**Who it is for**
- Operators who place vending machines in shopping centres and amusement halls, run them unattended, and do their own refills and repairs.
- Children should want to stop and watch. A plain cabinet doesn't draw them.

**What it is**
- A truck-shaped automatic cotton candy vending machine. It takes an order and payment, makes one candy in sight of the customer and hands it over on a stick.

**Targets**
- 200 machines a year.
- One candy, with its stick, weighs up to 50 g.
- From payment to hand-over: under 2 minutes.
- 150 candies between refills.
- Within 1,650 mm long, 900 mm deep and 2,200 mm high. It stands with its back to a wall and rolls out for service.
- Up to 370 kg empty.
- Lit sign, readable from 8 m.

**Safety**
- Indoor use, to IEC 60335-2-75.
- No customer can reach hot or driven parts while taking a candy.
- A closing door presses on a hand with no more than 75 N (ISO 14120).
- Upright on a 10° slope with all doors on one side open.
- Locked doors can't be lifted off, and hold a 150 N pull at any corner.
- Everything that sugar or candy touches is fit for food.

**Must fit**
- Paper sticks, 10 mm diameter, 300 mm long.
- Coin acceptor: face 64 x 124 mm, body 44 x 100 mm, 123 mm deep.
- Banknote reader: opening 86 x 108 mm, four studs at 51 x 118 mm. A second such opening stays free for a card reader.
- Mains: 230 V, 16 A, IEC C20 inlet, 2,500 W at most.

**Service**
- One trained person refills sugar, sticks and water and empties the cash on site.
- Worn parts can be changed singly, with hand tools.

# The design

**What the brief asks of the structure**

- Full of sugar, water and coins, a 370 kg machine weighs about 400 kg. I take castors rated at 150 kg, all with brakes, for 100 kg each on a level floor. On an uneven one a stiff cabinet can rest on two opposite castors, with 200 kg each, which overloads them. Castors rated at 400 / 2 = 200 kg or more must replace them; if they are taller, the cabinet rises with them.
- A 50 g candy on a 7 g stick holds 43 g of sugar. At 0.8 g/s it takes 54 s to spin, which leaves about a minute for everything else.

**1. Two bays with a door between them**

One chamber with one hatch would be simpler, but a hand in the hatch could then reach a rotor at 180 °C. I split the cabinet at x = 500: a pick-up bay on the left, an 800 mm making bay on the right. The inner door has a notch 14 wide and 85 high and shuts over the stick while the candy hangs in the pick-up bay. Only then does the hatch open. Coded switches on both panes feed a safety relay, which cuts the power if both ever stand open.

**2. An arm, with its motors at the joints**

The stick must circle over the head, press the floss on a shaping blade and pass through a doorway. A two-axis gantry could do it, but its open rails would gather sugar. Three parallel rotary joints and a spinning chuck need only sealed bearings, and they give the customer something to watch. Belts from the base would lighten the links but run through floss, so the elbow and wrist motors sit behind their links under covers. The shoulder motor is in a pedestal, and the spin motor in a cover below the chuck.

Links are 220 and 105 mm, and the chuck's mouth is 135 mm beyond the wrist. Worst case is the arm straight out, the candy taken at the stick's tip. A covered joint motor weighs about 0.54 kg, the spin unit 0.33 kg.

| Axis | Needed | Rated |
|---|---|---|
| Shoulder | 9.81 x (0.54 x 0.22 + 0.54 x 0.325 + 0.28 x 0.17 + 0.33 x 0.375 + 0.05 x 0.725) = 4.9 N m | 10 N m |
| Elbow | 1.4 N m | 3.2 N m |
| Wrist | 0.4 N m | 3.2 N m |

The shoulder turns in two 6804 bearings in its own housing. The elbow and wrist use their gearheads' bearings. Keys carry the torque. At the shoulder's 18 N m peak the 4 mm key presses on its aluminium hub with 18,000 / 6 / (12 x 1.5) = 167 MPa, and 6061-T6 yields at about 276 MPa.

There are no brakes or encoders. The parked elbow rests over a rubber pad, and a contact shorts the motor rail when power fails, so the arm sinks slowly.

**3. Heat without slip rings, sugar from below**

A heater in the rotor would need brushes in a sugary place. A fixed induction ring heats a rotor of ferritic 430 steel instead. Four ceramic spacers part it from the spindle's flange and slow the heat on its way to the two 6003 bearings.

A sugar chute from above would stand where the arm works. So sugar falls through a hose to an ejector under the head, and air lifts it through the hollow spindle: 31 L/min in a 6 mm bore is 18 m/s.

The rotor is 100 mm across and runs at 4,000 rpm. Rotor and cover hold about 0.0018 kg m². Braked at 1 N m, they stop in 0.0018 x 419 / 1 = 0.8 s. I allow 1.1 s for the whole head, and the relay drops the contactor after 1.5 s.

**4. Sticks and sugar for a busy day**

- The magazine's section holds about 250 sticks. A grooved drum singles one out. A clip on a belt-driven slide lifts it 315 mm, swings it upright and pushes it down into the chuck. The slide's motor gives 30 N and its load weighs about 3.5 N. On the way down that weight helps to push the stick past two O-rings. The arm raises the chuck to meet it, 215 mm beside the shoulder, which holds about 30 N of that push at its rated torque, so the rings' grip is to be tested.
- Four 2.4 L canisters hold about 8 kg of sugar, enough for 185 of the largest candies. Toothed discs count the screws' turns.

**5. Sliding doors that yield**

Each pane hangs on a lead-screw stepper. Pane and lift angle weigh about 12 N, against 30 N at the hatch and 45 N at the inner door. The hatch's current is set so that it stalls at 65 N. It also has a soft lower edge, and a light curtain that sends it back up.

**6. A folded truck**

At 200 a year moulds for a plastic body don't pay. The carcass is 2.5 mm steel on 40 x 40 x 2 tubes, the doors and nose 1.5 mm. Only the wheel arches and oval bezel are vacuum formed, over simple shapes.

One lock at z = 589 holds both front doors, because the blue door shuts over the pink door's lip. A 30 x 60 x 2 tube stiffens the blue door's free edge. As a cantilever above the lock it bends 150 x 1,008³ / (3 x 210,000 x 150,500) = 1.6 mm under the 150 N pull, and the seal is squeezed by 3 mm. Bolts fitted from inside stand 0.5 mm over a flange of each shut door, so none lifts off.

**7. Power high, water low**

The electrical box stands on the upper shelf of the pick-up bay. Beside the tanks it would have shorter leads to the pumps and the head, but a leak would reach it. Looms pass through ducts in the partition, in conduit, and hang in loops at the hinges. Arm cables loop freely from one grommet on the pedestal.

**Making**

- Sheet steel: laser cut, folded, powder coated, or zinc plated for hidden brackets. Flanges and lips stiffen the thin panels.
- Tubes: sawn; those of the base have vent holes for welding.
- Arm links: milled from 8 mm 6061 plate. Hubs, housing, spindle and rotor: turned, with bearing seats concentric.
- Motor covers, belt clamp and stick clip: printed in PA12, which needs no tool.
- Basin: spun from 1 mm 304. Panes: routed polycarbonate.
- Letters and figures: laser-cut acrylic over LED sheets.
- Bought: motors, gearheads, canisters, pumps, ejector, heater, screen, payment units, locks, castors.

**Assembly and service**

1. Weld and coat the carcass; fit castors, seals, skirts and nose.
2. Build the head on the bench; lower it on to its rubber mounts; fit deck and basin.
3. Fit the shoulder drive from behind, then the arm from the front.
4. Fit hood, blade, dosers, stick feeder, inner door and electrical box.
5. Hang the equipped front doors and screw in their anti-lift bolts from inside, through the open rear. Hang the rear doors, swing them open and screw in theirs. Fit the sign last.

Sticks go in and banknotes come out at the front. Sugar, water and coins are reached from the rear, so the machine is rolled out for them. The rear fans' cowls open downward and still breathe at a wall.

**Check against the brief**

- Size: met. 1,463 mm from headlamps to right wall, 795 mm from wheel screws to fan cowls, 1,956 mm to the mascot's top.
- Mass: met by estimate, 330 kg; to be weighed.
- 50 g candy: met for torque at all three arm joints; the load on the gearheads' bearings is to be checked against their ratings.
- 2 minutes: to be tested. 54 s spinning, 7 s feeding the stick, 12 s of doors and some 10 s of arm moves make about 85 s. From cold the rotor needs another 1.45 x 480 x 160 / 1,500 = 74 s, which misses the target, so it must be kept warm in opening hours.
- 150 candies: met for sticks and sugar; water use to be tested.
- Power: to be measured. 1,500 + 200 / 0.8 + (350 + 230) / 0.88 = about 2,410 W, before the heater driver's own losses. If those pass 90 W, or the head drive draws its full 400 W, the sum is over 2,500 W, so the heater's power must be capped to leave room for both.
- Sign: met. Letters of 76 mm read at about 120 times their height, 9 m.
- 75 N: missed as set. On the way down the pane's 12 N adds to the 65 N and makes 77 N, so the current must be set to stall at about 50 N, and the press measured. That makes 50 + 12 = 62 N and still lifts the pane. The inner door can press with 90 + 12 = 102 N. It moves only while the hatch is shut, but its current must come down to the same stall.
- 10° slope: estimated to stand to 15°; to be tested.
- No reach to hot or driven parts: missed at the notch, elsewhere to be tested. A small finger fits the notch, below the stick as well as once it is gone. The rotor is over 500 mm away, but the stopped arm is near. The inner pane needs a shutter that closes the notch round the stick and behind it; its form has to be worked out, and tested with a child's test finger and for an easy pull on the stick.
- Doors: anti-lift met; 150 N pull to be tested at every corner.
- Food contact: to be tested, above all the blackened petal wheels.
- Sticks, payment units and inlet: met. The magazine is 304 mm wide inside and the drum's groove 11 mm. The coin acceptor has a hole of 45 x 101 mm, and its 123 mm reach in through the front frame's opening. Two openings of 86 x 108 mm have studs at 51 x 118 mm, and the C20 inlet has a cut-out of 33 x 25 mm.
- Hand-tool service: met for screwed units. Lights and seals are stuck on and are replaced, not refitted. Missed for the head's and shoulder's bearings, which need a press. Would the buyer take the spindle and the shoulder drive as spare units with their bearings already pressed in? Both unscrew with hand tools.
- Refills by one person: to be tested. The full machine, about 360 kg, must be rolled out, and a full water tank weighs 19 kg.
- IEC 60335-2-75: to be tested.

A weak spot I accept: one lock serves two doors. Others stay open. The arm loses its count if it is pushed, and its joints can meet the cabinet if moved outside taught paths, so it must home on its switches before each candy and its controller must refuse other paths. The air pump gives 32 L/min where the nozzle alone takes 31, and the mist draws on it too, so a larger pump must be fitted.

Open points, which the model that follows doesn't show yet:

- Needed before release: the stronger castors, as two can be overloaded on an uneven floor; the notch's shutter; the lower current of both panes; the heater's cap; the arm's homing and path limits; the larger air pump; the buyer's answer on the bearings.

design.py (build123d, millimetres) builds the pieces and their assembly, and ends with product, the parts list, where each made piece names the folder of its shop programs. Its other words: bodies: what moves as one, the first standing still; joins: how the copies of a body hold; joints: a tree, each at 0 in the pose drawn; couples: gears, screws, belts and cables; cables: drawn only; order: each copy with the way it comes from, and how far; show: about six seconds of the product at work; bends: pressed aside as the other moves; in_place: wound, tied or threaded where it sits; yearly: how many are made in a year; spec: the ratings, loads, sizes and flows of such a product; drives: what moves each axis; tools: tool points with their payload; unit: two parts of one bought reducer or screw. Part 1 of 7:

FILE: design.py
"""Truck-shaped cotton candy vending robot.

The cabinet's panels share one datum: x = 0 at the blue door's left edge, y = 0 at the doors' faces, z = 0 at the floor.
"""

import math
from functools import cache

from build123d import *


# Stock
PLATE = 2.5  # carcass sheet
SHEET = 1.5  # doors, liners and trim
THIN = 1  # stainless sheet that touches food
EDGE_BREAK = 0.3  # the cut edges of steel blanks are brushed before bending, welding and coating; they are drawn square
TAP_PILOT, TAP_CLEAR = 3.2, 4.8  # ISO 7049 ST4.2 tapping screws
FINE_PILOT, FINE_CLEAR = 2.3, 3.4  # ISO 7049 ST2.9 tapping screws
TAP_DEPTH = 9  # blind M3 holes
STUD = 4  # M4 self-clinching studs, and their holes
CLINCH = {3: 4.2, 4: 5.4, 6: 8.7}  # holes for self-clinching nuts
INSERT = 4  # hole for an M3 heat-set insert
BELT_TAKE_UP = 4  # slots in which a motor is shifted to tension its belt
CLEAR = {3: 3.4, 4: 4.5, 5: 5.5, 6: 6.6, 8: 9, 10: 11}  # ISO 273, medium

# Carcass
WIDTH, ROOF, HEM, ROOF_R = 1300, 1600, 65, 60
FRONT, BACK = 85, 640
SPLIT = 500  # between the pick-up bay and the making bay
IN_LEFT, IN_RIGHT, IN_FRONT, IN_BACK = PLATE, WIDTH - PLATE, FRONT + PLATE, BACK - PLATE
BAY_WALL = SPLIT + PLATE  # the partition's face in the making bay
CASTOR_H, CASTOR_BOLTS, PAD, PAD_T = 70, 48, (-50, 50, -40, 82), 6
CASTORS_X, CASTORS_Y = (100, WIDTH - 100), (45, BACK - 45)
CASTORS = [(x, y) for x in CASTORS_X for y in CASTORS_Y]
TIP_HOLE, TIP_HOLES = 10, [(x - WIDTH / 2 + side * CASTOR_BOLTS / 2, 0) for x in CASTORS_X for side in (-1, 1)]  # room for the castor screws' tips
TUBE, TUBE_WALL = 40, 2  # base frame
CROSS_TUBES = (IN_LEFT + TUBE / 2, 250, SPLIT, 720, 915, IN_RIGHT - TUBE / 2)
BASE = CASTOR_H + PAD_T
FLOOR = BASE + TUBE + PLATE
CHAMBER_FLOOR, BAY_FLOOR, CEILING, LINER = 445, 622, 1120, 520
SHELF = CEILING + PLATE
SHELF_LIP = 20
HEAD_WALL = 915
BAY_MOUTH = (40, 485, 435, 1570)  # openings of the front frame
CHAMBER_MOUTH = (545, 1260, 480, 1110)
KEEPER = (455, 492, 555, 615)  # a lobe of the front frame, behind which the lock's cam goes
UPPER_MOUTH = (545, 1260, 1143, 1577)
LEFT_SERVICE = (45, 440, 230, 1520)  # openings of the back wall
RIGHT_SERVICE = (503, 1255, 125, 1520)
SIDE_WINDOW = (150, 490, 600, 1090)
SIDE_FRAME, SIDE_FRAME_LIFT = (121, 519, 571, 1119), 10
GLASS_T, GLASS_LAP = 6, 15
SIDE_GASKET_T = SIDE_FRAME_LIFT - PLATE - GLASS_T
PASSAGE = (120, 480, 675, 1050)  # the candy's way through the partition
UPPER_DUCT, LOWER_DUCT = (530, 625, 1450, 1530), (530, 625, 480, 560)  # cable ways in the partition
SHELF_DUCT = (250, 400, 530, 625)
LEAD_HOLE, NECK_HOLE = 12, 6  # for a lamp's lead
TAPE = 0.2  # adhesive under the formed trim
BEARING_GRIP, SHAFT_GRIP = 0.02, 0.01  # bearing seats N7 and k5
RELIEF = 0.15  # off a shaft's radius between its bearing seats
KEYS = {8: (2, 16, 1.2, 1), 12: (4, 16, 2.5, 1.8)}  # DIN 6885 A by shaft: section, length, depth in the shaft and in the hub
INLET_AT, INLET_CUT, INLET_SCREWS = (90, 175), (33, 25), 42  # IEC 60320 C20
INLET_COVER, INLET_LEAD = (90, 80, 40), 25  # a closed box over its terminals
BOX_TUBE = (30, 60)  # door post and coin chute

# Front doors
DOOR_DEPTH, DOOR_SILL, DOOR_GAP, DOOR_LIP = 77, 397, 2, 17
HINGE_OFF, HINGE_D, HINGE_PIN, HINGE_HALF, HINGE_LEAF = 4.5, 8, 5, 40, 20
FRONT_HINGES_Z = (480, 960, 1440)
HINGE_FOOT, HINGE_LIFT = 10, 20  # the pin half's leaf; the lift that takes an open door off
LIFT_BOLT, LIFT_BOLT_L, LIFT_PLAY = 6, 30, 0.5  # bolts from inside stand over a flange of each shut door, so that it can't be lifted
SEAL_W, HINGE_SEAL_W = 10, 20  # foam on which the doors shut
SWITCH_D, SWITCH_L, SWITCH_GAP, ACTUATOR = 18, 36, 3, (25, 40, 16)  # coded magnetic door switches
HATCH_X = 248
HATCH = (HATCH_X - 186, HATCH_X + 186, 653, 1031)
WINDOW = (573, 1231, 508, 1087)
GASKET_T = 3
REVEAL = (526, 1276, 470, 1120)  # a collar in the pink door, from its skin to the seal round the chamber
SILL_X, SILL_Z = (33, SPLIT - DOOR_GAP - SHEET - BOX_TUBE[0]), 612  # in the blue door, from its skin to the bay's floor
POST_Z, CHUTE_Z = (DOOR_SILL + 2 * SHEET, ROOF - 2 * SHEET), (272, 462)
SCREEN_AT, SCREEN_W, SCREEN_H = (846, 1377), 476, 268  # 21.5 inch display
COIN_AT, COIN_FACE, COIN_BODY = (HATCH_X, 517), (64, 124), (44, 100)
COIN_DEPTH, COIN_OUTLET = 123, (90, 121)  # behind the door's face
NOTE_AT, BLANK_AT, NOTE_FACE = (1178, 1334), (1178, 1483), (85, 106)
PAY_CUT, PAY_BOLTS = (86, 108), (51, 118)  # the vending trade's opening for a note or card reader
NOTE_BODY, NOTE_DEPTH = (-50, 50, -174, 68), 140  # with the stacker below it
LOCK_AT, LOCK_FACE, LOCK_D, LOCK_FLATS = (433, 589), (32, 76), 19, 16  # cam lock barrel, 19 with flats 16 apart
OVAL_AT, OVAL_W, OVAL_H, OVAL_DEPTH, OVAL_RIM = (HATCH_X, 1277), 316, 216, 45, 19
HANGER_Z = 1428
BADGE_AT, BADGE_SIZE = (1122, 436), (200, 48)
AWNING_X, AWNING_SCALLOPS = (520, 1296), 8
AWNING_PATH = [(0, 1204), (-24, 1204), (-48, 1164), (-48, 1128)]
NEON_H = 10
DOOR_LIGHT = (17, 479, 433, 1475, 55, 12)  # centre line, corner radius and width of each light outline
HATCH_LIGHT = (HATCH_X - 195, HATCH_X + 195, 644, 1040, 28, 14)
SCREEN_LIGHT = (SCREEN_AT[0] - 255, SCREEN_AT[0] + 255, 1222, 1532, 24, 9)
WINDOW_LIGHT = (551, 1253, 486, 1109, 34, 10)

# Rear doors
REAR_DEPTH = 20
REAR_FACE = BACK + 2 * HINGE_OFF - 1 + REAR_DEPTH
LEFT_REAR, RIGHT_REAR = (20, 460, 210, 1565), (483, 1280, 105, 1565)
REAR_HINGES_Z = (400, 1380)
REAR_LOCKS = [(LEFT_SERVICE[1] - 25, 900), (RIGHT_SERVICE[0] + 25, 900)]
FANS_AT, FAN, FAN_T, FAN_BOLTS = [(200, 1380), (1170, 880)], 120, 25, 105
COWL, COWL_DEPTH = 190, 75
STIFFENERS_Z, STIFFENER_W, STIFFENER_H, STIFFENER_END = (520, 1200), 80, 16, 50

# Skirts and wheels
WAIST, WAIST_LIGHT_H, WAIST_LIGHT_W, RETURN = 356, 14, 8, 22
WHEELS = [(290, 153), (900, 153)]
WHEEL_D, WHEEL_WALL, WHEEL_DEPTH, WHEEL_PILOT, MIRROR_T = 280, 8, 44, 12, 3
ARCH_R, ARCH_H, ARCH_WALL = 195, 44, 2.5

# Nose
NOSE_X, NOSE_FRONT, NOSE_BACK, NOSE_SILL = -135, 110, 614, 400
NOSE_MID = (NOSE_FRONT + NOSE_BACK) / 2
CAB_TOP, CAB_FOOT, BONNET_EDGE, BONNET_R = (-12, 1475), (-55, 635), (NOSE_X, 585), 20
NECK_SET = 12
WINDSCREEN = (-212, 212, 160, 515)  # across, and up the cab from its foot
WINDSCREEN_LIGHT = (-240, 240, 122, 553, 45, 14)
EMBLEM_V, EMBLEM_D = 712, 166
HEADLAMP_Y, HEADLAMP_Z, HEADLAMP_D, HEADLAMP_RIM = 135, 395, 176, 18
HALO, HALO_GAP = (162, 146, 3), 2  # LED ring under a headlamp's opal ring
BONNET_LIGHT_Y, BONNET_LIGHT = 112, (170, 56)
HANDRAIL_SPAN, HANDRAIL_H, HANDRAIL_D, HANDRAIL_R, HANDRAIL_TAP = 440, 68, 14, 30, 12
BACKER = (38, 60, 4)  # spreads a pull on the handrail under the bonnet
GRILLE = (400, 200, 100, 305)  # width below, width above, lower and upper edge
GRILLE_SLOTS = [(250, 207), (210, 238), (170, 269)]
GRILLE_BOLTS = [(-146, 132), (146, 132)]
NUMBER_PLATE, NUMBER_PLATE_Z = (206, 70), 147
SIDE_SLOTS_AT, SIDE_SLOT_PITCH, SIDE_SLOT = (-54, 489), 13, (60, 7)
MOCK_MIRROR_AT, MOCK_MIRROR_D = (-103, 627), 90

# Roof sign
SIGN_Y, SIGN_X, SIGN_TOP, SIGN_FOOT = 105, (75, 1210), 1770, 40
SIGN_SLOTS, SIGN_SLOT_X = [(1612, 1642), (1654, 1686), (1698, 1716)], (135, 622)
SIGN_BOARD_T, BACKING_T, FACE_T, BORDER = 6, 10, 12, 6
LED_T, FACE_LAND, COUNTER_TIE = 2, 2.5, 5  # a backing is a rim round a window, on a sheet of LEDs; ties hold the letters' counters
RIM_T = BACKING_T - LED_T
BIG_LETTER, BIG_WORD_AT, BIG_PITCH = (92, 102, 28, 12), (340, 1746), 111  # width, height, stroke, slant
SMALL_LETTER, SMALL_WORD_AT, SMALL_PITCH = (68, 76, 21, 14), (612, 1637), 79
BIG_WORD, SMALL_WORD = ("COTTON", BIG_LETTER, BIG_PITCH), ("CANDY", SMALL_LETTER, SMALL_PITCH)
MASCOT_AT, MOTIF_AT, SIGN_FLOWER_AT, SIGN_FLOWER_D = (168, 1822), (1120, 1636), (1062, 1763), 90
STAYS_X, STAY_W, STAY_FOOT = (310, 1197), 25, 400

# Arm
STICK_D, STICK_L = 10, 300
ARM_Y = 300  # the plane in which the stick moves
SHOULDER = (535, 680)
UPPER_ARM, FOREARM, CHUCK_REACH = 220, 105, 135
UPPER_ARM_ANGLE, FOREARM_ANGLE, WRIST_ANGLE = -60, 0, 90
ELBOW = (SHOULDER[0] + UPPER_ARM * math.cos(math.radians(UPPER_ARM_ANGLE)), SHOULDER[1] + UPPER_ARM * math.sin(math.radians(UPPER_ARM_ANGLE)))
WRIST = (ELBOW[0] + FOREARM, ELBOW[1])
LINK_T, LINK_GAP, LINK_END, LINK_WAIST = 8, 3, 20, 32
SPIN_OFF = 27  # the stick's axis in front of the wrist link's back
WRIST_Y = ARM_Y + SPIN_OFF
FOREARM_Y = WRIST_Y + LINK_T + LINK_GAP
UPPER_ARM_Y = FOREARM_Y + LINK_T + LINK_GAP
PEDESTAL_X, PEDESTAL_Y, PEDESTAL_TOP, SHOULDER_PLATE_T = 590, UPPER_ARM_Y + 10, 720, 6
PEDESTAL_GLAND = (470, 690)
CAP = (26, 8, 14, 10, 3)  # diameter, bore, pilot, screw radius, screw
SHOULDER_CAP = (34, 12, 20, 13.5, 4)
CAP_T, CAP_SET = 10, 4
JOINT_MOTOR, SHOULDER_MOTOR, GEAR_RATIO = (42, 40, 36, 28, 22), (57, 64, 57, 46, 38), 20  # frame, length, gearhead, its length, rotor
GEAR_PILOT, GEAR_BOLTS, GEAR_SHAFT = 22, 28, 8  # face of a 36 mm planetary gearhead
NEMA14_BOLTS, NEMA17_BOLTS, NEMA23_BOLTS, NEMA_PILOT, NEMA23_PILOT = 26, 31, 47.14, 22, 38.1
HOUSING_D, HOUSING_L, HOUSING_BOLTS = 60, 42, 48
SHOULDER_BEARING, SHOULDER_SEATS, SHOULDER_SET = (20, 32, 7), (-7, -36), -23  # 6804
SHAFT_BORE, CIRCLIP_GROOVE = (12, 25), (19, 1.3)  # for the gearbox's shaft; DIN 471 20 x 1.2
SHAFT_KEYWAY, SHOULDER_KEY_Z, JOINT_KEY_Z, JOINT_SHAFT_L = 18, 12, 18, 27  # the keys' middles from the gearboxes' faces
SENSOR_D, SENSOR_L = 4, 26
MAGNET_D, MAGNET_LOBE, SHOULDER_HOME = 4, 10, 40  # a magnet in each link faces its Hall switch when the arm is parked
JOINT_SENSOR, COVER_SCREWS = (-22, 8), [(-31, -8), (-31, 8)]  # from a link's outer pivot
COVER, COVER_L, COVER_WALL = (-38, 25, -25, 25), 74, 2
SPIN_COVER, SPIN_D, SPIN_PLATE_T, SPIN_SCREWS = (18, 64), 50, 4, [(42, -21.5), (42, 21.5)]
SPIN_PLATE_SCREWS = [(-12, SPIN_OFF - LINK_T / 2), (12, SPIN_OFF - LINK_T / 2)]
CHUCK_L, CHUCK_NECK, CHUCK_CUP, CHUCK_CUP_L, CHUCK_SEAT, CHUCK_SET = 65, 18, 30, 25, 30, 10
CHUCK_RINGS, O_RING = (38, 45), (9.5, 1.5)

# Basin and spinning head
HEAD_AT = (1070, ARM_Y)
DECK_FRONT, DECK_TOP, DECK_LIP = 130, 550, 18
DECK_COVER_AT, DECK_COVER = (325, 510), (320, 50)
RIM_D, BASIN_D, BASIN_DEPTH, BASIN_HOLE, RIM_LIFT, RIM_BOLTS = 290, 230, 100, 150, 14, 268
RIM_TOP = DECK_TOP + RIM_LIFT + THIN
BASIN_FLOOR = RIM_TOP + THIN - BASIN_DEPTH
BASIN_RING_D, BASIN_RING_H = BASIN_HOLE + 10, 35
BASIN_PORTS, DRAIN_AT = [(97, 0), (0, -97)], (-97, 0)  # mist nozzle, wash jet and drain, all clear of the motor
SEAL_FREE, SEAL_T = 1.5, 1.2  # each nozzle's nut squeezes its washer
RAILS_Y, RAIL_TOP, RAIL_W, MOUNT_X, MOUNT_H = (-60, 160), 335, 30, 55, 20
HEAD_PLATE_Z, HEAD_PLATE_T = RAIL_TOP + MOUNT_H, 5
SEAT_LIFT, SEAT_H, SEAT_D, SEAT_FLANGE, SEAT_BOLTS = 26, 95, 70, 110, 94
SEAT_Z = HEAD_PLATE_Z + HEAD_PLATE_T + SEAT_LIFT
HEAD_BEARING, HEAD_BEARING_Z = (17, 35, 10), (0, 77)  # 6003
BEARING_SLIDE, WAVE_H = 0.02, 1.5  # the lower outer ring slides in a G7 seat, under a wave washer
HEATER_BOLTS, ROTOR_BOLTS, SPINDLE_FLANGE_T = 60, 32, 8
SPINDLE_FLANGE_Z, SPINDLE_PILOT, HEAT_GAP = SEAT_H + 1, 8, 4  # ceramic spacers part the hot rotor from the flange
SPINDLE_TOP = SPINDLE_FLANGE_Z + SPINDLE_FLANGE_T
ROTOR_Z = SEAT_Z + SPINDLE_TOP + HEAT_GAP
HEATER_H, HEATER_BASE, PYROMETER_AT, PYROMETER_L = 27, 4, (-39, 0), 25  # the pyrometer looks up at the rotor's underside
ROTOR_D, ROTOR_H, ROTOR_SKIRT, ROTOR_SKIRT_H, CAVITY_D, CAVITY_DEPTH = 100, 34, 84, 20, 80, 16
ROTOR_COVER_T, COVER_BOLTS, COVER_BOLT_COUNT, SLIT_L, SLIT_W, SLIT_DEPTH = 6, 90, 24, 16, 4, 0.3
COVER_VENTS, COVER_VENT_D = (40, 6), 6  # circle and count of the holes by which the conveying air leaves
ROTOR_SEAT, COLLAR_D, COLLAR_BORE, COLLAR_L, COLLAR_GRIP = 7, 12, 8.3, 19, 0.08  # the collar stands 8 above the melt, and no grain passes its bore
BELT_CENTRES, HEAD_PULLEY_D = 105, 27.9  # HTD 3M, 30 teeth, on a belt of 300
PIPE_D, PIPE_L = 8, 177
EJECTOR_MIX, EJECTOR_L, EJECTOR_NOZZLE, EJECTOR_PORT = 130, 162, 2, 45  # mixing chamber and air barb below the head plate
SUGAR_HOSE_X, SUGAR_HOSE_Z, SUGAR_FALL = 1180, 500, 45  # where the hose passes the liner, and its least slope
PUMPS_AT = [(985, 555), (1090, 555), (1195, 540), (985, 450)]  # mist water, atomiser, air, wash water
WATER_PUMP, ATOMISER, AIR_PUMP = (40, 80), (50, 56), (60, 124)  # diameter and length
BUCKETS_AT, BUCKET, BUCKET_NECK = [(610, 375), (800, 375)], (180, 480, 230), 190  # side by side, so that each comes out at the rear
CASH_BOX_AT = (HATCH_X, 183)  # its slot lies under the coin chute
HEAD_EARTH = (-10, -62)

# Under the ceiling
BLADE_AT, BLADE_L, BLADE_W, BLADE_T, BLADE_ANGLE = (1020, 1072), 150, 44, 3, 200
BLADE_BOLTS = (15, 45)
PETAL_WHEEL_AT, PETAL_WHEEL_D, PETAL_WHEEL_GAP = (1030, 270, 1040), 52, 22
HOOD, HOOD_H = (1085, 1255, 340, LINER), 55
FILTER, FILTER_BOLTS = (160, 160, 5), 146
DUCT, DUCT_BACK, FAN_SEAL_T = (1095, 1245, 800, 1114), 565, 8  # behind the liner, from the hood to the right rear door's fan
DUCT_COLLAR_L = REAR_FACE - SHEET - FAN_T - FAN_SEAL_T - DUCT_BACK
LAMP_AT, LAMP_L = (840, 440), 280
STICK_SENSOR_AT, SPEAKER_AT = (WRIST[0] - 35, ARM_Y), (150, 200)

# Stick feeder
FEED_AT, FEED_STROKE = (WRIST[0], 1180), 315
SLIDE_Y, SLIDE_T, SLIDE_X, SLIDE_TOP = 334, 3, (630, 725), 1550
GUIDE_X, GUIDE_L, GUIDE_H = 705, 380, 13  # MGN12 rail and carriage
LIFT_BELT_X, IDLER_Z, LIFT_MOTOR_Z, LIFT_PULLEY_D = 668, 1142, 1527, 12.2  # GT2, 20 teeth
LIFT_SENSOR_X = 647
DRUM_AT, DRUM_D, DRUM_L, DRUM_GROOVE, DRUM_FLAT = (255, 1215), 44, 297, 11, 2
MAGAZINE_X, MAGAZINE_Y, MAGAZINE_TOP = (760, 1064), (115, 287), 1450
CLIP_HEEL, CLIP_JAWS, CLIP_JAW_W, CLIP_ROOT = 8.5, (12, 26), 8, 12  # from the swivel's axis
SWIVEL_SENSOR, DRUM_SENSOR = (30, 10), (0, 16.5)
CRADLES_X = (FEED_AT[0] + 22, 1030)  # the first one backs the stick between the clip's jaws

# Sugar dosers
DOSERS_X, DOSER_Y, DOSER_Z = (945, 1030, 1115, 1200), 393, SHELF + 32
COUPLING_Z, COUPLING_L, DISC_D, DISC_TEETH = 6, 28, 46, 12
BOX_START, BOX_L, BOX_W, BOX_H, SPOUT = 37, 150, 66, 300, 204
SPIGOT_D, SPIGOT_L = 16, 25
TROUGH_X, TROUGH_HALF, TROUGH_W, TROUGH_DEPTH = sum(DOSERS_X) / 4, 160, 56, 145

# Sliding doors
PANE_W, PANE_H, PANE_T, PANE_OFF, PANE_STROKE = 390, 420, 4, 8, 400
CHANNEL_W, CHANNEL_H, CHANNEL_L, CHANNEL_GRIP = 24, 15, 840, 8
CHANNEL_STUDS, LIMIT_SENSORS = (-355, 0, 355), (-20, 380)  # from the channel's middle
LEAD_OFF, LEAD_MOTOR_V, LEAD_L, LEAD_STUDS = 30, 850, 450, 34
HATCH_SILL, INNER_SILL = 630, 645
HAND_GUARD, HAND_GUARD_Z = (360, 12, 6), (630, 1052)  # sender and receiver, between the door's skin and the pane
SOFT_EDGE = (10, 8, 1)  # below the hatch's pane, up its faces, and the wall there
STICK_NOTCH = (14, 85)  # the inner door shuts over the stick
ANGLE_H, FLAG_H, FLAG_GAP = 42, 14, 1.5  # the lift angle's ends are turned up, and pass 2 from the limit switches
PANE_ACTUATOR, PANE_ACTUATOR_OFF = (16, 16, 8), 27  # from its switch's screw

# Electrical box
EBOX, EBOX_BACK, EBOX_DEPTH = (30, 420, SHELF, 1540), 480, 130
EBOX_FACE = EBOX_BACK - SHEET
EBOX_DUCT = (262, 300, 1160, 1380)
BOARD_AT, BOARD_SIZE, BOARD_T, BOARD_LIFT = (150, 1318), (200, 130), 1.6, 8
BOX_FAN, BOX_FAN_BOLTS = 80, 71.5
DIN_AT, DIN_L = (140, 1465), 170
REAR_DIN_AT, SAFETY_X, RELAYS_X, FUSES_X = (165, 1398), 108, 142, 199  # low-voltage rail on the box's back
KEYPAD_AT, HEATER_DRIVER_AT, SUPPLY_24_AT, SUPPLY_12_AT, STOP_AT = (272, 1462), (360, 1462), (352, 1265), (148, 1187), (230, 1300)


def front(y):
    """The plane at y that faces the customer; its u is x and its v is z."""
    return Plane((0, y, 0), x_dir=(1, 0, 0), z_dir=(0, -1, 0))


def side(x):
    """The plane at x that faces right; its u is y and its v is z."""
    return Plane((x, 0, 0), x_dir=(0, 1, 0), z_dir=(1, 0, 0))


def level(z):
    return Plane.XY.offset(z)


def grid(us, vs):
    return [(u, v) for u in us for v in vs]


def corners(w, h, at=(0, 0)):
    return grid((at[0] - w / 2, at[0] + w / 2), (at[1] - h / 2, at[1] + h / 2))


def circle(d, count, start=0, at=(0, 0)):
    turns = [math.radians(start + 360 * k / count) for k in range(count)]
    return [(at[0] + d / 2 * math.cos(a), at[1] + d / 2 * math.sin(a)) for a in turns]


def about(at, w, h):
    return at[0] - w / 2, at[0] + w / 2, at[1] - h / 2, at[1] + h / 2


def grown(edges, by):
    return edges[0] - by, edges[1] + by, edges[2] - by, edges[3] + by


def middle(edges):
    return (edges[0] + edges[1]) / 2, (edges[2] + edges[3]) / 2


def on(plane, points, turn=0):
    """Places on a plane, with z along its normal."""
    return [plane.location * Pos(*p) * Rot(0, 0, turn) for p in points]


def under(plane, points):
    """Places on a plane, with z against its normal and y still along its v."""
    return [plane.location * Pos(*p) * Rot(0, 180, 0) for p in points]


# Faces that carry trim, and the frames of the moving parts
CAB_LEAN = math.atan2(CAB_TOP[0] - CAB_FOOT[0], CAB_TOP[1] - CAB_FOOT[1])
BONNET_SLOPE = math.atan2(CAB_FOOT[1] - BONNET_EDGE[1], CAB_FOOT[0] - BONNET_EDGE[0])
CAB_FACE = Plane((CAB_FOOT[0], NOSE_MID, CAB_FOOT[1]), x_dir=(0, -1, 0), z_dir=(-math.cos(CAB_LEAN), 0, math.sin(CAB_LEAN)))
BONNET_FACE = Plane(((CAB_FOOT[0] + BONNET_EDGE[0]) / 2, NOSE_MID, (CAB_FOOT[1] + BONNET_EDGE[1]) / 2), x_dir=(0, -1, 0), z_dir=(-math.sin(BONNET_SLOPE), 0, math.cos(BONNET_SLOPE)))
NOSE_FACE = Plane((NOSE_X, NOSE_MID, 0), x_dir=(0, -1, 0), z_dir=(-1, 0, 0))
SLIDING_DOORS = [Plane((HATCH_X, SHEET, HATCH_SILL), x_dir=(-1, 0, 0), z_dir=(0, 1, 0)), Plane((SPLIT, ARM_Y, INNER_SILL), x_dir=(0, -1, 0), z_dir=(-1, 0, 0))]
HATCH_FRAME, INNER_FRAME = (p.location for p in SLIDING_DOORS)
HOUSING_FRAME = front(PEDESTAL_Y + PLATE).location * Pos(*SHOULDER)
UPPER_ARM_FRAME = front(UPPER_ARM_Y).location * Pos(*SHOULDER) * Rot(0, 0, UPPER_ARM_ANGLE)
FOREARM_FRAME = front(FOREARM_Y).location * Pos(*ELBOW) * Rot(0, 0, FOREARM_ANGLE)
WRIST_FRAME = front(WRIST_Y).location * Pos(*WRIST) * Rot(0, 0, WRIST_ANGLE)
ELBOW_DRIVE, WRIST_DRIVE = UPPER_ARM_FRAME * Pos(UPPER_ARM, 0), FOREARM_FRAME * Pos(FOREARM, 0)
SPIN_FRAME = Pos(WRIST[0], ARM_Y, WRIST[1] + SPIN_COVER[1])
CHUCK_FRAME = Pos(WRIST[0], ARM_Y, WRIST[1] + CHUCK_REACH - CHUCK_L)
HEAD = Pos(*HEAD_AT)
EJECTOR_FRAME = HEAD * Pos(0, 0, HEAD_PLATE_Z) * Rot(0, 180, 0)
SUGAR_PORT = Pos(0, 0, EJECTOR_MIX) * Rot(0, 0, 135) * Rot(0, 90 + SUGAR_FALL, 0)  # in the ejector; it rises toward the right rear
BLADE_FRAME = front(ARM_Y + BLADE_T / 2).location * Pos(*BLADE_AT) * Rot(0, 0, BLADE_ANGLE)
CARRIAGE_FRAME = front(SLIDE_Y - GUIDE_H).location * Pos(*FEED_AT)
DRUM_FRAME = Plane((MAGAZINE_X[1] + SHEET, *DRUM_AT), x_dir=(0, 0, 1), z_dir=(-1, 0, 0)).location
DOSERS = under(front(DOSER_Y), [(x, DOSER_Z) for x in DOSERS_X])
PAD_FRAMES = [Pos(x, y, CASTOR_H) * Rot(0, 0, 180 * (y > FRONT)) for x, y in CASTORS]
SHOULDER_TURN = Rot(0, 0, UPPER_ARM_ANGLE)
SHOULDER_SENSOR = circle(2 * SHOULDER_HOME, 1, UPPER_ARM_ANGLE)[0]
ELBOW_MAGNET, WRIST_MAGNET = (tuple(Vector(JOINT_SENSOR).rotate(Axis.Z, turn))[:2] for turn in (UPPER_ARM_ANGLE - FOREARM_ANGLE, FOREARM_ANGLE - WRIST_ANGLE))
LIFT_MAGNET = (LIFT_SENSOR_X - FEED_AT[0], 0)
REAR_LOCK_FRAMES = [p * Rot(0, 0, turn) for p, turn in zip(under(front(REAR_FACE), REAR_LOCKS), (180, 0))]
REAR_REACH = REAR_FACE - IN_BACK + 0.5  # from a rear door's face to its cam
BOARD_FRAME = front(EBOX_FACE - BOARD_LIFT + SHEET).location * Pos(*BOARD_AT)

# Screw patterns, each shared by the pieces that it joins
LEFT_SKIRT, RIGHT_SKIRT = (0, SPLIT - DOOR_GAP / 2), (SPLIT + DOOR_GAP / 2, WIDTH)
SKIRT_SCREWS = [grid((a + 13, b - 13), (150, 320)) for a, b in (LEFT_SKIRT, RIGHT_SKIRT)]
WHEEL_SCREWS = [circle(WHEEL_D - WHEEL_WALL, 4, at=at)[:3] for at in WHEELS]
NOSE_SCREWS = grid((NOSE_FRONT + 13, NOSE_BACK - 13), (160, 310, 470, 800, 1060))
NOSE_LEAD = (570, 520)
HALO_LEAD = (HALO[0] + HALO[1]) / 4  # above a headlamp's centre
MIRROR_LEAD = (MOCK_MIRROR_AT[0] + 35, MOCK_MIRROR_AT[1] - 78)  # behind the stalk's foot
NOSE_BUSHES = under(NOSE_FACE.offset(-SHEET), grid((-HEADLAMP_Y, HEADLAMP_Y), (HEADLAMP_Z + HALO_LEAD,))) + under(front(NOSE_FRONT + SHEET), [MIRROR_LEAD])
SIGN_SCREWS = grid((110, 450, 850, 1170), (SIGN_Y + 24,))
SIGN_LEAD, SIGN_LAMP_AT = (650, 210), (630, 1670)
FIGURE_LEADS = [(168, 1755), (608, 1755), (800, 1688), (1062, 1755), (1164, 1688)]  # mascot, both words, flower and motif
SIGN_BOARD_SCREWS = grid((230, 410, 590), (1648, 1692)) + [(1010, 1620)]
STAY_TOP_SCREWS, STAY_FOOT_SCREWS = grid(STAYS_X, (1758,)), grid(STAYS_X, (STAY_FOOT + 18,))
AWNING_SCREWS = grid((560, 908, 1256), (1180,))
SCREEN_STUDS = corners(SCREEN_W + 64, 200, SCREEN_AT)
BLANK_STUDS, NOTE_STUDS = corners(*PAY_BOLTS, BLANK_AT), corners(*PAY_BOLTS, NOTE_AT)
CLAMP_OFF, CLAMP_STUDS = GLASS_LAP + 18, (-230, 0, 230)
GLASS_STUDS = [(u, middle(WINDOW)[1] + v) for u in (WINDOW[0] - CLAMP_OFF, WINDOW[1] + CLAMP_OFF) for v in CLAMP_STUDS]
COIN_SCREWS = corners(52, 112, COIN_AT)
SIDE_FRAME_SCREWS = grid((185, 455), grown(SIDE_FRAME, -7)[2:]) + grid(grown(SIDE_FRAME, -7)[:2], (650, 1040))
DECK_COVER_SCREWS = [(DECK_COVER_AT[0] + u * (DECK_COVER[0] / 2 - 10), DECK_COVER_AT[1]) for u in (-1, 1)]
DECK_SCREWS = grid((HEAD_WALL - 9,), (170, 325, 480)) + grid((1000, 1200), (DECK_FRONT - 9,))
RIM_SCREWS = circle(RIM_BOLTS, 4, 45)
MOUNTS = grid((-MOUNT_X, MOUNT_X), RAILS_Y)
GUARD_SCREWS, EJECTOR_SCREWS = grid((-53, 53), (BELT_CENTRES,)), grid((0,), (-20, 20))
PUMP_SCREWS = [(x + u, y) for x, y in PUMPS_AT for u in (-38, 38)]
CASH_BOX_SCREWS = [(CASH_BOX_AT[0] + u, CASH_BOX_AT[1]) for u in (-92, 92)]
HOOD_SCREWS = grid((HOOD[0] - 9, HOOD[1] + 9), (HOOD[2] + 20, HOOD[3] - 25))
FILTER_SCREWS = circle(FILTER_BOLTS, 2, at=middle(HOOD))
LAMP_SCREWS = [(LAMP_AT[0] + u * (LAMP_L / 2 + 8), LAMP_AT[1]) for u in (-1, 1)]
BLADE_BRACKET_SCREWS = grid((975, 1005), (ARM_Y + 16,))
SPEAKER_SCREWS = [(SPEAKER_AT[0] + u, SPEAKER_AT[1]) for u in (-46, 46)]
SLIDE_SCREWS = grid((655, 705), (SLIDE_Y + 30,))
GUIDE_Z = FEED_AT[1] + FEED_STROKE / 2
GUIDE_SCREWS = [(GUIDE_X, GUIDE_Z + 50 * k) for k in (-2.5, -1.5, -0.5, 0.5, 1.5, 2.5)]
CARRIAGE_SCREWS = corners(20, 15, (GUIDE_X - FEED_AT[0], 0))
BELT_CLAMP_SCREWS = grid((LIFT_BELT_X + 14 - FEED_AT[0],), (-6, 6))
MAGAZINE_SCREWS = grid((MAGAZINE_X[0] - 13, MAGAZINE_X[1] + 13), (135, 200))
DRUM_BEARING_SCREWS = [(DRUM_AT[0], DRUM_AT[1] + v) for v in (-32, 32)]
CRADLE_SCREWS = grid([x + 15 for x in CRADLES_X], (282, 304))
RACK_SCREWS = [((a + b) / 2, DOSER_Y + 18) for a, b in (DOSERS_X[:2], DOSERS_X[2:])]
COUNTER_SCREW, BOX_SCREW = (0, 41), (25, BOX_START + BOX_L + 8)
BOX_SCREWS = [(x - BOX_SCREW[0], DOSER_Y + BOX_SCREW[1]) for x in DOSERS_X]
TROUGH_SCREWS = grid((TROUGH_X - TROUGH_HALF - 12, TROUGH_X + TROUGH_HALF + 12), (DOSER_Y + SPOUT,))
CHANNEL_U = PANE_W / 2 - CHANNEL_GRIP + CHANNEL_W / 2
CHANNEL_V = (PANE_H + PANE_STROKE) / 2
CHANNEL_FIX = 4.5  # the studs' line, outward of the channel's middle
CHANNELS = [Pos(CHANNEL_U, CHANNEL_V), Pos(-CHANNEL_U, CHANNEL_V) * Rot(0, 0, 180)]
GUIDE_STUDS = [c * Pos(CHANNEL_FIX, v) for c in CHANNELS for v in CHANNEL_STUDS]
MOTOR_STUDS = [Pos(u, LEAD_MOTOR_V + 22) for u in (-LEAD_STUDS, LEAD_STUDS)]
END_STOPS = grid((3 - CHANNEL_W / 2,), (-CHANNEL_V - 1.5, CHANNEL_V + 1.5))  # screws across the groove
LIMITS = [CHANNELS[0] * Pos(CHANNEL_FIX, v, CHANNEL_H) for v in LIMIT_SENSORS]
PANE_SWITCH = CHANNELS[1] * Pos(CHANNEL_FIX, LIMIT_SENSORS[1], CHANNEL_H)
PANE_SCREWS = grid((-150, -50, 50, 150), (PANE_H - 15,))
LEAD_MOTOR = Pos(0, LEAD_MOTOR_V, LEAD_OFF) * Rot(90, 0, 0)
LEAD_NUT = Pos(0, PANE_H, LEAD_OFF) * Rot(-90, 0, 0)
EBOX_SCREWS = grid((80, 370), (EBOX_BACK - 100, EBOX_BACK - 50))
EBOX_COVER_SCREWS = grid((EBOX[0] + 10, EBOX[1] - 10), (EBOX[2] + 40, EBOX[3] - 40))
BOARD_SCREWS = grid(*[(5 - size / 2, 0, size / 2 - 5) for size in BOARD_SIZE])
AXES = ("shoulder", "elbow", "wrist", "spin", "lift", "swivel", "hatch", "inner door")
OUTPUTS = ("doser 1", "doser 2", "doser 3", "doser 4", "drum", "water", "atomiser", "wash", "contactor")
SOCKETS = {  # middles of the motion board's sockets
    **dict(zip(AXES, grid((-79, -58, -37, -16, 16, 37, 58, 79), (54,)))),
    **dict(zip(OUTPUTS + ("left fan", "right fan", "stick", "float", "coin", "drum index"), grid((-82, -68, -54, -40, -28, -19, -10, 10, 21, 31, 40, 50, 61, 72, 83), (-56,)))),
    "screen": (-88, -15), "drives": (-88, -25), "hand guard": (-88, 9), "box fan": (85, 7), "power": (88, -16),
}
KEYPAD, HEATER_DRIVER, SUPPLY_24, SUPPLY_12 = (68, 112, 136), (80, 112, 60), (95, 215, 30), (215, 95, 30)
UNIT_SCREWS = [(at[0], at[1] + v * (size[1] / 2 + 6)) for at, size in ((KEYPAD_AT, KEYPAD), (HEATER_DRIVER_AT, HEATER_DRIVER), (SUPPLY_24_AT, SUPPLY_24), (SUPPLY_12_AT, SUPPLY_12)) for v in (-1, 1)]
DIN_SCREWS, REAR_DIN_SCREWS = ([(at[0] + u, at[1]) for u in (-77, 77)] for at in (DIN_AT, REAR_DIN_AT))
INLET_HOLES = [(INLET_AT[0] + u * INLET_SCREWS / 2, INLET_AT[1]) for u in (-1, 1)]
BARRIER_SCREWS = grid(DOSERS_X, (DOSER_Z + COUNTER_SCREW[1],))
CEILING_SCREWS = HOOD_SCREWS + LAMP_SCREWS + BLADE_BRACKET_SCREWS + TROUGH_SCREWS
SHELF_SCREWS = SLIDE_SCREWS + MAGAZINE_SCREWS + CRADLE_SCREWS + RACK_SCREWS + BOX_SCREWS
LEFT_ROOF_SCREWS, RIGHT_ROOF_SCREWS = ([p for p in SIGN_SCREWS + STAY_FOOT_SCREWS if (p[0] > SPLIT) == right] for right in (False, True))
DOOR_SWITCHES = grid((SPLIT - 60, SPLIT + 60), (DOOR_SILL + SHEET + ACTUATOR[1] / 2,))
REAR_SWITCHES = grid((380, 700), (1540,))
FRONT_SWITCH_Y, REAR_SWITCH_Y = DOOR_DEPTH + SWITCH_GAP, REAR_FACE - SHEET - ACTUATOR[2] - SWITCH_GAP  # their faces
FRONT_LIFT_BOLTS = grid((52, 400, 600, WIDTH - 52), (DOOR_SILL + SHEET + LIFT_PLAY + LIFT_BOLT / 2,))
REAR_LIFT_BOLTS = grid((LEFT_REAR[0] + 60, RIGHT_REAR[1] - 60), (LEFT_REAR[3] + LIFT_PLAY + LIFT_BOLT / 2,))
EARTH_STUD, BOX_EARTH_STUD = (160, 175), (60, 1405)
SKIRT_LEADS = [(x, 300) for x, _ in WHEELS]
WAIST_LEADS = [(x + 60, WAIST + WAIST_LIGHT_H / 2) for x, _ in WHEELS]
WAIST_LEAD_Y = 40  # where they come up through the skirts
WHEEL_LEAD = 115  # above a wheel's centre
BLUE_LEADS = [(100, DOOR_LIGHT[3]), (100, HATCH_LIGHT[2]), (OVAL_AT[0] - 60, OVAL_AT[1])]
PINK_LEADS = [(1000, SCREEN_LIGHT[3]), (1180, WINDOW_LIGHT[3])]
REVEAL_LEAD_Y = 20
LAMP_LEAD, SENSOR_LEAD = (LAMP_AT[0] - LAMP_L / 2 + 20, LAMP_AT[1]), (STICK_SENSOR_AT[0] - 30, STICK_SENSOR_AT[1])
NOSE_LAMPS = [
    *under(NOSE_FACE, grid((-HEADLAMP_Y, HEADLAMP_Y), (HEADLAMP_Z + 45,))),
    *under(front(NOSE_FRONT + SHEET + MIRROR_T), [SIDE_SLOTS_AT]),
    *under(BONNET_FACE, grid((BONNET_LIGHT_Y, -BONNET_LIGHT_Y), (4,))),
    *under(CAB_FACE.offset(-SHEET - MIRROR_T), [middle(WINDSCREEN)]),
    *under(CAB_FACE, [(0, EMBLEM_V)]),
]


# Sketch and sheet-metal features


def outline(points):
    """A face through corners (u, v) or (u, v, radius)."""
    spots = [Vector(p[0], p[1]) for p in points]
    ends, edges = [], []
    for k, here in enumerate(spots):
        radius = points[k][2] if len(points[k]) > 2 else 0
        back, ahead = (spots[k - 1] - here).normalized(), (spots[(k + 1) % len(spots)] - here).normalized()
        reach = radius / math.tan(math.radians(back.get_angle(ahead)) / 2) if radius else 0
        ends.append((here + back * reach, here + ahead * reach, -back))
    for k, (start, end, heading) in enumerate(ends):
        if (start - ends[k - 1][1]).length > 1e-6:
            edges.append(Edge.make_line(ends[k - 1][1], start))
        if (end - start).length > 1e-6:
            edges.append(Edge.make_tangent_arc(start, heading, end))
    face = Face(Wire(edges))
    return face if face.normal_at().Z > 0 else -face


def strip(path, t):
    """The section of a folded sheet that lies t to the left of path (negative: to the right). A bend's inside radius is the thickness, unless its corner names one."""
    spots = [Vector(p[0], p[1]) for p in path]
    ways = [(b - a).normalized() for a, b in zip(spots, spots[1:])]
    near, far = [], []
    for k, here in enumerate(spots):
        before, after = ways[max(k - 1, 0)], ways[min(k, len(ways) - 1)]
        mitre = Vector(-before.Y - after.Y, before.X + after.X) * (t / (1 + before.dot(after)))
        inside = path[k][2] if len(path[k]) > 2 else abs(t)
        turn = before.cross(after).Z * t
        radii = (0, 0) if abs(turn) < 1e-9 else (inside + abs(t), inside) if turn > 0 else (inside, inside + abs(t))
        near.append((here.X, here.Y, radii[0]))
        far.append((here.X + mitre.X, here.Y + mitre.Y, radii[1]))
    return outline(near + far[::-1])


def span(edges, radius=0, mode=Mode.ADD):
    """A rectangle by its edges (u0, u1, v0, v1), in the open sketch."""
    with Locations(middle(edges)):
        if radius:
            RectangleRounded(edges[1] - edges[0], edges[3] - edges[2], radius, mode=mode)
        else:
            Rectangle(edges[1] - edges[0], edges[3] - edges[2], mode=mode)


def rounds(points, d, mode=Mode.SUBTRACT):
    with Locations(*points):
        Circle(d / 2, mode=mode)


def take_up(points, d):
    """Slots along v, in the open sketch."""
    with Locations(*points):
        SlotCenterToCenter(BELT_TAKE_UP, d, rotation=90, mode=Mode.SUBTRACT)


def block(x0, x1, y0, y1, z0, z1, mode=Mode.ADD):
    with Locations(((x0 + x1) / 2, (y0 + y1) / 2, (z0 + z1) / 2)):
        Box(x1 - x0, y1 - y0, z1 - z0, mode=mode)


def rod(d, z0, z1, at=((0, 0),), mode=Mode.ADD):
    with Locations(*[(x, y, (z0 + z1) / 2) for x, y in at]):
        Cylinder(d / 2, z1 - z0, mode=mode)


def bore(d, z0, z1, at=((0, 0),)):
    rod(d, z0, z1, at, Mode.SUBTRACT)


def bore_at(places, d, reach=4):
    with Locations(*places):
        Cylinder(d / 2, 2 * reach, mode=Mode.SUBTRACT)


def holes(plane, points, d, reach=4):
    """Holes through the sheet that lies on a plane."""
    bore_at(on(plane, points), d, reach)


def opening(plane, edges, radius=3, reach=4):
    """A rectangular opening through the sheet that lies on a plane."""
    with BuildSketch(plane) as sketch:
        span(edges, radius)
    extrude(sketch.sketch, amount=reach, both=True, mode=Mode.SUBTRACT)


def drilled(place, d, depth, tip=118):
    """A blind hole that enters at a place against its z, and ends in the drill's point."""
    point = d / 2 / math.tan(math.radians(tip / 2))
    section = Plane.XZ * outline([(0, 1), (d / 2, 1), (d / 2, -depth), (0, -depth - point)])
    add(Solid.revolve(section, 360, Axis.Z).moved(place), mode=Mode.SUBTRACT)


def radial(r, z):
    """The place on a round piece's +y side from which a cross hole or a set screw enters."""
    return Pos(0, r, z) * Rot(-90, 0, 0)


def keyway(d, z0, z1):
    """In a hub, on the +x side of its bore."""
    w, _, _, deep = KEYS[d]
    block(0, d / 2 + deep, -w / 2, w / 2, z0, z1, Mode.SUBTRACT)


def key_place(d, z):
    """The floor of a keyseat, on the +x side of a shaft."""
    return Pos(d / 2 - KEYS[d][2], 0, z) * Rot(0, 90, 0)


def keyseat(d, z):
    w, length, _, _ = KEYS[d]
    with BuildSketch(key_place(d, z)) as seat:
        SlotOverall(length, w)
    extrude(seat.sketch, amount=w, mode=Mode.SUBTRACT)


def turned(profile):
    """A round body about z, from its half section (radius, z)."""
    revolve(Plane.XZ * outline(profile), Axis.Z)


def folded(plane, path, t, width):
    """A sheet folded along path, reaching width along the plane's normal."""
    extrude(plane * strip(path, t), amount=width, dir=plane.z_dir)


def flange(plane, a, b, leg, t, lip=0, closed=(False, False)):
    """A flange along the outside edge a to b of the sheet on a plane, whose web lies to the left. leg: its height along the normal; lip: a return, inward or (negative) outward;
    closed: the ends that reach on to the next flange."""
    start, end = plane.from_local_coords(a), plane.from_local_coords(b)
    along, up, high = (end - start).normalized(), plane.z_dir * math.copysign(1, leg), abs(leg)
    inward = plane.z_dir.cross(along)
    section = Plane(start, x_dir=inward, z_dir=inward.cross(up))
    top = high if lip >= 0 else high - t
    path = [(2 * t + 1, 0), (0, 0), (0, top)] + [(lip, top)] * bool(lip)
    extrude(section * strip(path, -t), amount=(end - start).length, dir=along)
    ear = outline([(0, 2 * t), (t, 2 * t), (t, high - 2 * t * bool(lip)), (0, high - 2 * t * bool(lip))])
    for wanted, at, way in zip(closed, (start, end), (-along, along)):
        if wanted:
            extrude(Plane(at, x_dir=inward, z_dir=section.z_dir) * ear, amount=t - 0.2, dir=way)


def pan(plane, edges, t, left=0, right=0, bottom=0, top=0, lips=(0, 0, 0, 0), closed=False):
    """A rectangular sheet, outside face on a plane, with flanges of the given heights along the normal, and their lips in the same order."""
    u0, u1, v0, v1 = edges
    a0, a1, b0, b1 = u0 + 2 * t * bool(left), u1 - 2 * t * bool(right), v0 + 2 * t * bool(bottom), v1 - 2 * t * bool(top)
    with BuildSketch(plane) as web:
        span((a0, a1, b0, b1))
    extrude(web.sketch, amount=math.copysign(t, left or right or bottom or top))
    sides = [((u0, b1), (u0, b0), left, (top, bottom)), ((u1, b0), (u1, b1), right, (bottom, top)), ((a0, v0), (a1, v0), bottom, (left, right)), ((a1, v1), (a0, v1), top, (right, left))]
    for (a, b, leg, neighbours), lip in zip(sides, lips):
        if leg:
            flange(plane, a, b, leg, t, lip, [closed and bool(n) for n in neighbours])


# Carcass


def base_tube(length, tip_holes=()):
    with BuildPart() as tube:
        with BuildSketch(side(-length / 2)):
            RectangleRounded(TUBE, TUBE, 2 * TUBE_WALL)
            RectangleRounded(TUBE - 2 * TUBE_WALL, TUBE - 2 * TUBE_WALL, TUBE_WALL, mode=Mode.SUBTRACT)
        extrude(amount=length)
        holes(level(-TUBE / 2), [(0, 0)], 6)  # vent for welding
        if tip_holes:
            holes(level(-TUBE / 2), tip_holes, TIP_HOLE)
    return tube.part


def make_long_tube():
    return base_tube(IN_RIGHT - IN_LEFT, TIP_HOLES)


def make_cross_tube():
    return base_tube(IN_BACK - IN_FRONT - 2 * TUBE)


def make_castor_pad():
    with BuildPart() as pad:
        with BuildSketch():
            span(PAD, 5)
            rounds(corners(CASTOR_BOLTS, CASTOR_BOLTS), 6)
        extrude(amount=PAD_T)
    return pad.part


def make_floor():
    with BuildPart() as floor:
        with BuildSketch(level(FLOOR - PLATE)):
            span((IN_LEFT, IN_RIGHT, IN_FRONT, IN_BACK))
            rounds(PUMP_SCREWS + CASH_BOX_SCREWS, CLINCH[4])
            with Locations((HEAD_AT[0], 330)), GridLocations(16, 1, 14, 1):
                SlotOverall(120, 6, rotation=90, mode=Mode.SUBTRACT)  # air for the head's fan blades
        extrude(amount=PLATE)
    return floor.part


def make_partition():
    with BuildPart() as wall:
        with BuildSketch(side(SPLIT)):
            span((IN_FRONT, IN_BACK, FLOOR, ROOF - PLATE))
            for edges in (PASSAGE, UPPER_DUCT, LOWER_DUCT):
                span(edges, 10, Mode.SUBTRACT)
            span(about((IN_BACK, REAR_LOCKS[1][1]), 24, 90), 3, Mode.SUBTRACT)  # the rear lock's cam swings here
        extrude(amount=PLATE)
        bore_at([INNER_FRAME * p for p in GUIDE_STUDS + MOTOR_STUDS], STUD)
    return wall.part


def make_head_wall():
    with BuildPart() as wall:
        pan(side(HEAD_WALL + PLATE), (IN_FRONT, LINER, FLOOR, CHAMBER_FLOOR), PLATE, bottom=-SHELF_LIP)
    return wall.part

def make_head_rail():
    with BuildPart() as rail:
        pan(Plane.XY, (HEAD_WALL + PLATE - HEAD_AT[0], IN_RIGHT - HEAD_AT[0], -RAIL_W / 2, RAIL_W / 2), PLATE, bottom=-16, top=-16)
        holes(Plane.XY, grid((-MOUNT_X, MOUNT_X), (0,)), CLEAR[6])
    return rail.part


def liner(x0, x1, floor):
    folded(side(x0), [(IN_FRONT, floor), (LINER + SHEET, floor), (LINER + SHEET, CEILING)], SHEET, x1 - x0)


def make_chamber_liner():
    with BuildPart() as sheet:
        liner(BAY_WALL, IN_RIGHT, CHAMBER_FLOOR)
        opening(level(CHAMBER_FLOOR), (HEAD_WALL + 25, IN_RIGHT - 20, DECK_FRONT + 25, LINER - 20), 10)
        holes(level(CHAMBER_FLOOR), DECK_SCREWS, TAP_PILOT)
        opening(front(LINER), (SPLIT - 10, PEDESTAL_X - 5, 560, PEDESTAL_TOP - 4))  # the shoulder drive goes in from behind
        opening(front(LINER), (HOOD[0] + 15, HOOD[1] - 15, CEILING - HOOD_H + 10, CEILING - 12))  # the hood's outlet
        opening(front(LINER), about((SUGAR_HOSE_X, SUGAR_HOSE_Z), 30, 60), 14)  # the sugar hose
    return sheet.part


def make_bay_liner():
    with BuildPart() as sheet:
        liner(IN_LEFT, SPLIT, BAY_FLOOR)
    return sheet.part


def make_pedestal():
    with BuildPart() as box:
        depth = BAY_WALL - PEDESTAL_X
        pan(side(PEDESTAL_X), (PEDESTAL_Y, LINER, CHAMBER_FLOOR + SHEET, PEDESTAL_TOP), PLATE, left=depth, top=depth, closed=True)
        holes(front(PEDESTAL_Y), [SHOULDER], 30)
        holes(front(PEDESTAL_Y), circle(HOUSING_BOLTS, 4, 45, SHOULDER), CLEAR[4])
        holes(front(PEDESTAL_Y), [(SHOULDER[0] + SHOULDER_SENSOR[0], SHOULDER[1] + SHOULDER_SENSOR[1])], SENSOR_D + 2)
        holes(side(PEDESTAL_X), [PEDESTAL_GLAND], 25)
    return box.part


def make_left_shelf():
    with BuildPart() as shelf:
        notch = SPLIT - 56  # the inner door rises through it
        with BuildSketch(level(CEILING)):
            add(outline([(IN_LEFT + 2 * PLATE, IN_FRONT + 2 * PLATE), (notch, IN_FRONT + 2 * PLATE), (notch, LINER - 4, 3), (SPLIT, LINER - 4), (SPLIT, IN_BACK), (IN_LEFT + 2 * PLATE, IN_BACK)]))
            span(SHELF_DUCT, 10, Mode.SUBTRACT)
            rounds(EBOX_SCREWS, TAP_CLEAR)
            rounds(SPEAKER_SCREWS, CLINCH[4])
            rounds([SPEAKER_AT] + circle(24, 6, at=SPEAKER_AT) + circle(48, 12, at=SPEAKER_AT), 6)
        extrude(amount=PLATE)
        flange(level(CEILING), (IN_LEFT, IN_BACK), (IN_LEFT, IN_FRONT + 2 * PLATE), SHELF_LIP, PLATE)
        flange(level(CEILING), (IN_LEFT + 2 * PLATE, IN_FRONT), (notch, IN_FRONT), SHELF_LIP, PLATE)
    return shelf.part


def make_right_shelf():
    with BuildPart() as shelf:
        plane = level(CEILING)
        pan(plane, (BAY_WALL, IN_RIGHT, IN_FRONT, IN_BACK), PLATE, left=SHELF_LIP, right=SHELF_LIP, bottom=SHELF_LIP)
        holes(plane, [(FEED_AT[0], ARM_Y)], 22)
        holes(plane, [(x, DOSER_Y + SPOUT) for x in DOSERS_X], 28)
        holes(plane, SHELF_SCREWS + CEILING_SCREWS, CLINCH[4])
        holes(plane, [STICK_SENSOR_AT], CLINCH[3])
        holes(plane, [LAMP_LEAD, SENSOR_LEAD], LEAD_HOLE)
    return shelf.part


def make_front_frame():
    with BuildPart() as frame:
        with BuildSketch(front(IN_FRONT)):
            add(wall_outline())
            for edges in (BAY_MOUTH, CHAMBER_MOUTH, UPPER_MOUTH):
                span(edges, 10, Mode.SUBTRACT)
            span(KEEPER, 5)
            rounds(SKIRT_SCREWS[0] + SKIRT_SCREWS[1], TAP_CLEAR)
            rounds(SKIRT_LEADS, LEAD_HOLE)
            rounds(DOOR_SWITCHES, SWITCH_D + 0.4)
            rounds(FRONT_LIFT_BOLTS, CLINCH[LIFT_BOLT])
            for x in CASTORS_X:
                span((x + PAD[0] - 2, x + PAD[1] + 2, HEM - 1, BASE + 1), mode=Mode.SUBTRACT)
        extrude(amount=PLATE)
    return frame.part


def wall_outline():
    return outline([(IN_LEFT, HEM), (IN_RIGHT, HEM), (IN_RIGHT, ROOF - PLATE, ROOF_R - PLATE), (IN_LEFT, ROOF - PLATE, ROOF_R - PLATE)])


def make_back_wall():
    with BuildPart() as wall:
        with BuildSketch(front(BACK)):
            add(wall_outline())
            for edges in (LEFT_SERVICE, RIGHT_SERVICE):
                span(edges, 10, Mode.SUBTRACT)
            span(about(INLET_AT, *INLET_CUT), 2, Mode.SUBTRACT)
            rounds(INLET_HOLES, CLINCH[3])
            rounds(REAR_SWITCHES, SWITCH_D + 0.4)
            rounds(REAR_LIFT_BOLTS, CLINCH[LIFT_BOLT])
            rounds([EARTH_STUD], STUD)
        extrude(amount=PLATE)
    return wall.part


def make_inlet_cover():
    with BuildPart() as cover:
        w, h, depth = INLET_COVER
        pan(front(IN_BACK - depth), about(INLET_AT, w, h), SHEET, -depth, -depth, -depth, -depth, closed=True)
        holes(front(IN_BACK - depth), [INLET_AT], INLET_LEAD)
    return cover.part


def box_tube(z0, z1):
    with BuildPart() as tube:
        with BuildSketch(level(z0)):
            RectangleRounded(*BOX_TUBE, 2 * TUBE_WALL)
            RectangleRounded(BOX_TUBE[0] - 2 * TUBE_WALL, BOX_TUBE[1] - 2 * TUBE_WALL, TUBE_WALL, mode=Mode.SUBTRACT)
        extrude(amount=z1 - z0)
    return tube.part


def make_coin_chute():
    return box_tube(*CHUTE_Z)


def shell(x, t):
    """A side wall with its half of the roof."""
    seam = SPLIT + PLATE / 2
    folded(front(BACK), [(x, HEM), (x, ROOF, ROOF_R - PLATE), (seam, ROOF)], t, BACK - FRONT)


def make_left_shell():
    with BuildPart() as sheet:
        shell(0, -PLATE)
        holes(level(ROOF), LEFT_ROOF_SCREWS, CLINCH[4])
        holes(side(0), NOSE_SCREWS, TAP_CLEAR)
        holes(side(0), [NOSE_LEAD], LEAD_HOLE)
    return sheet.part
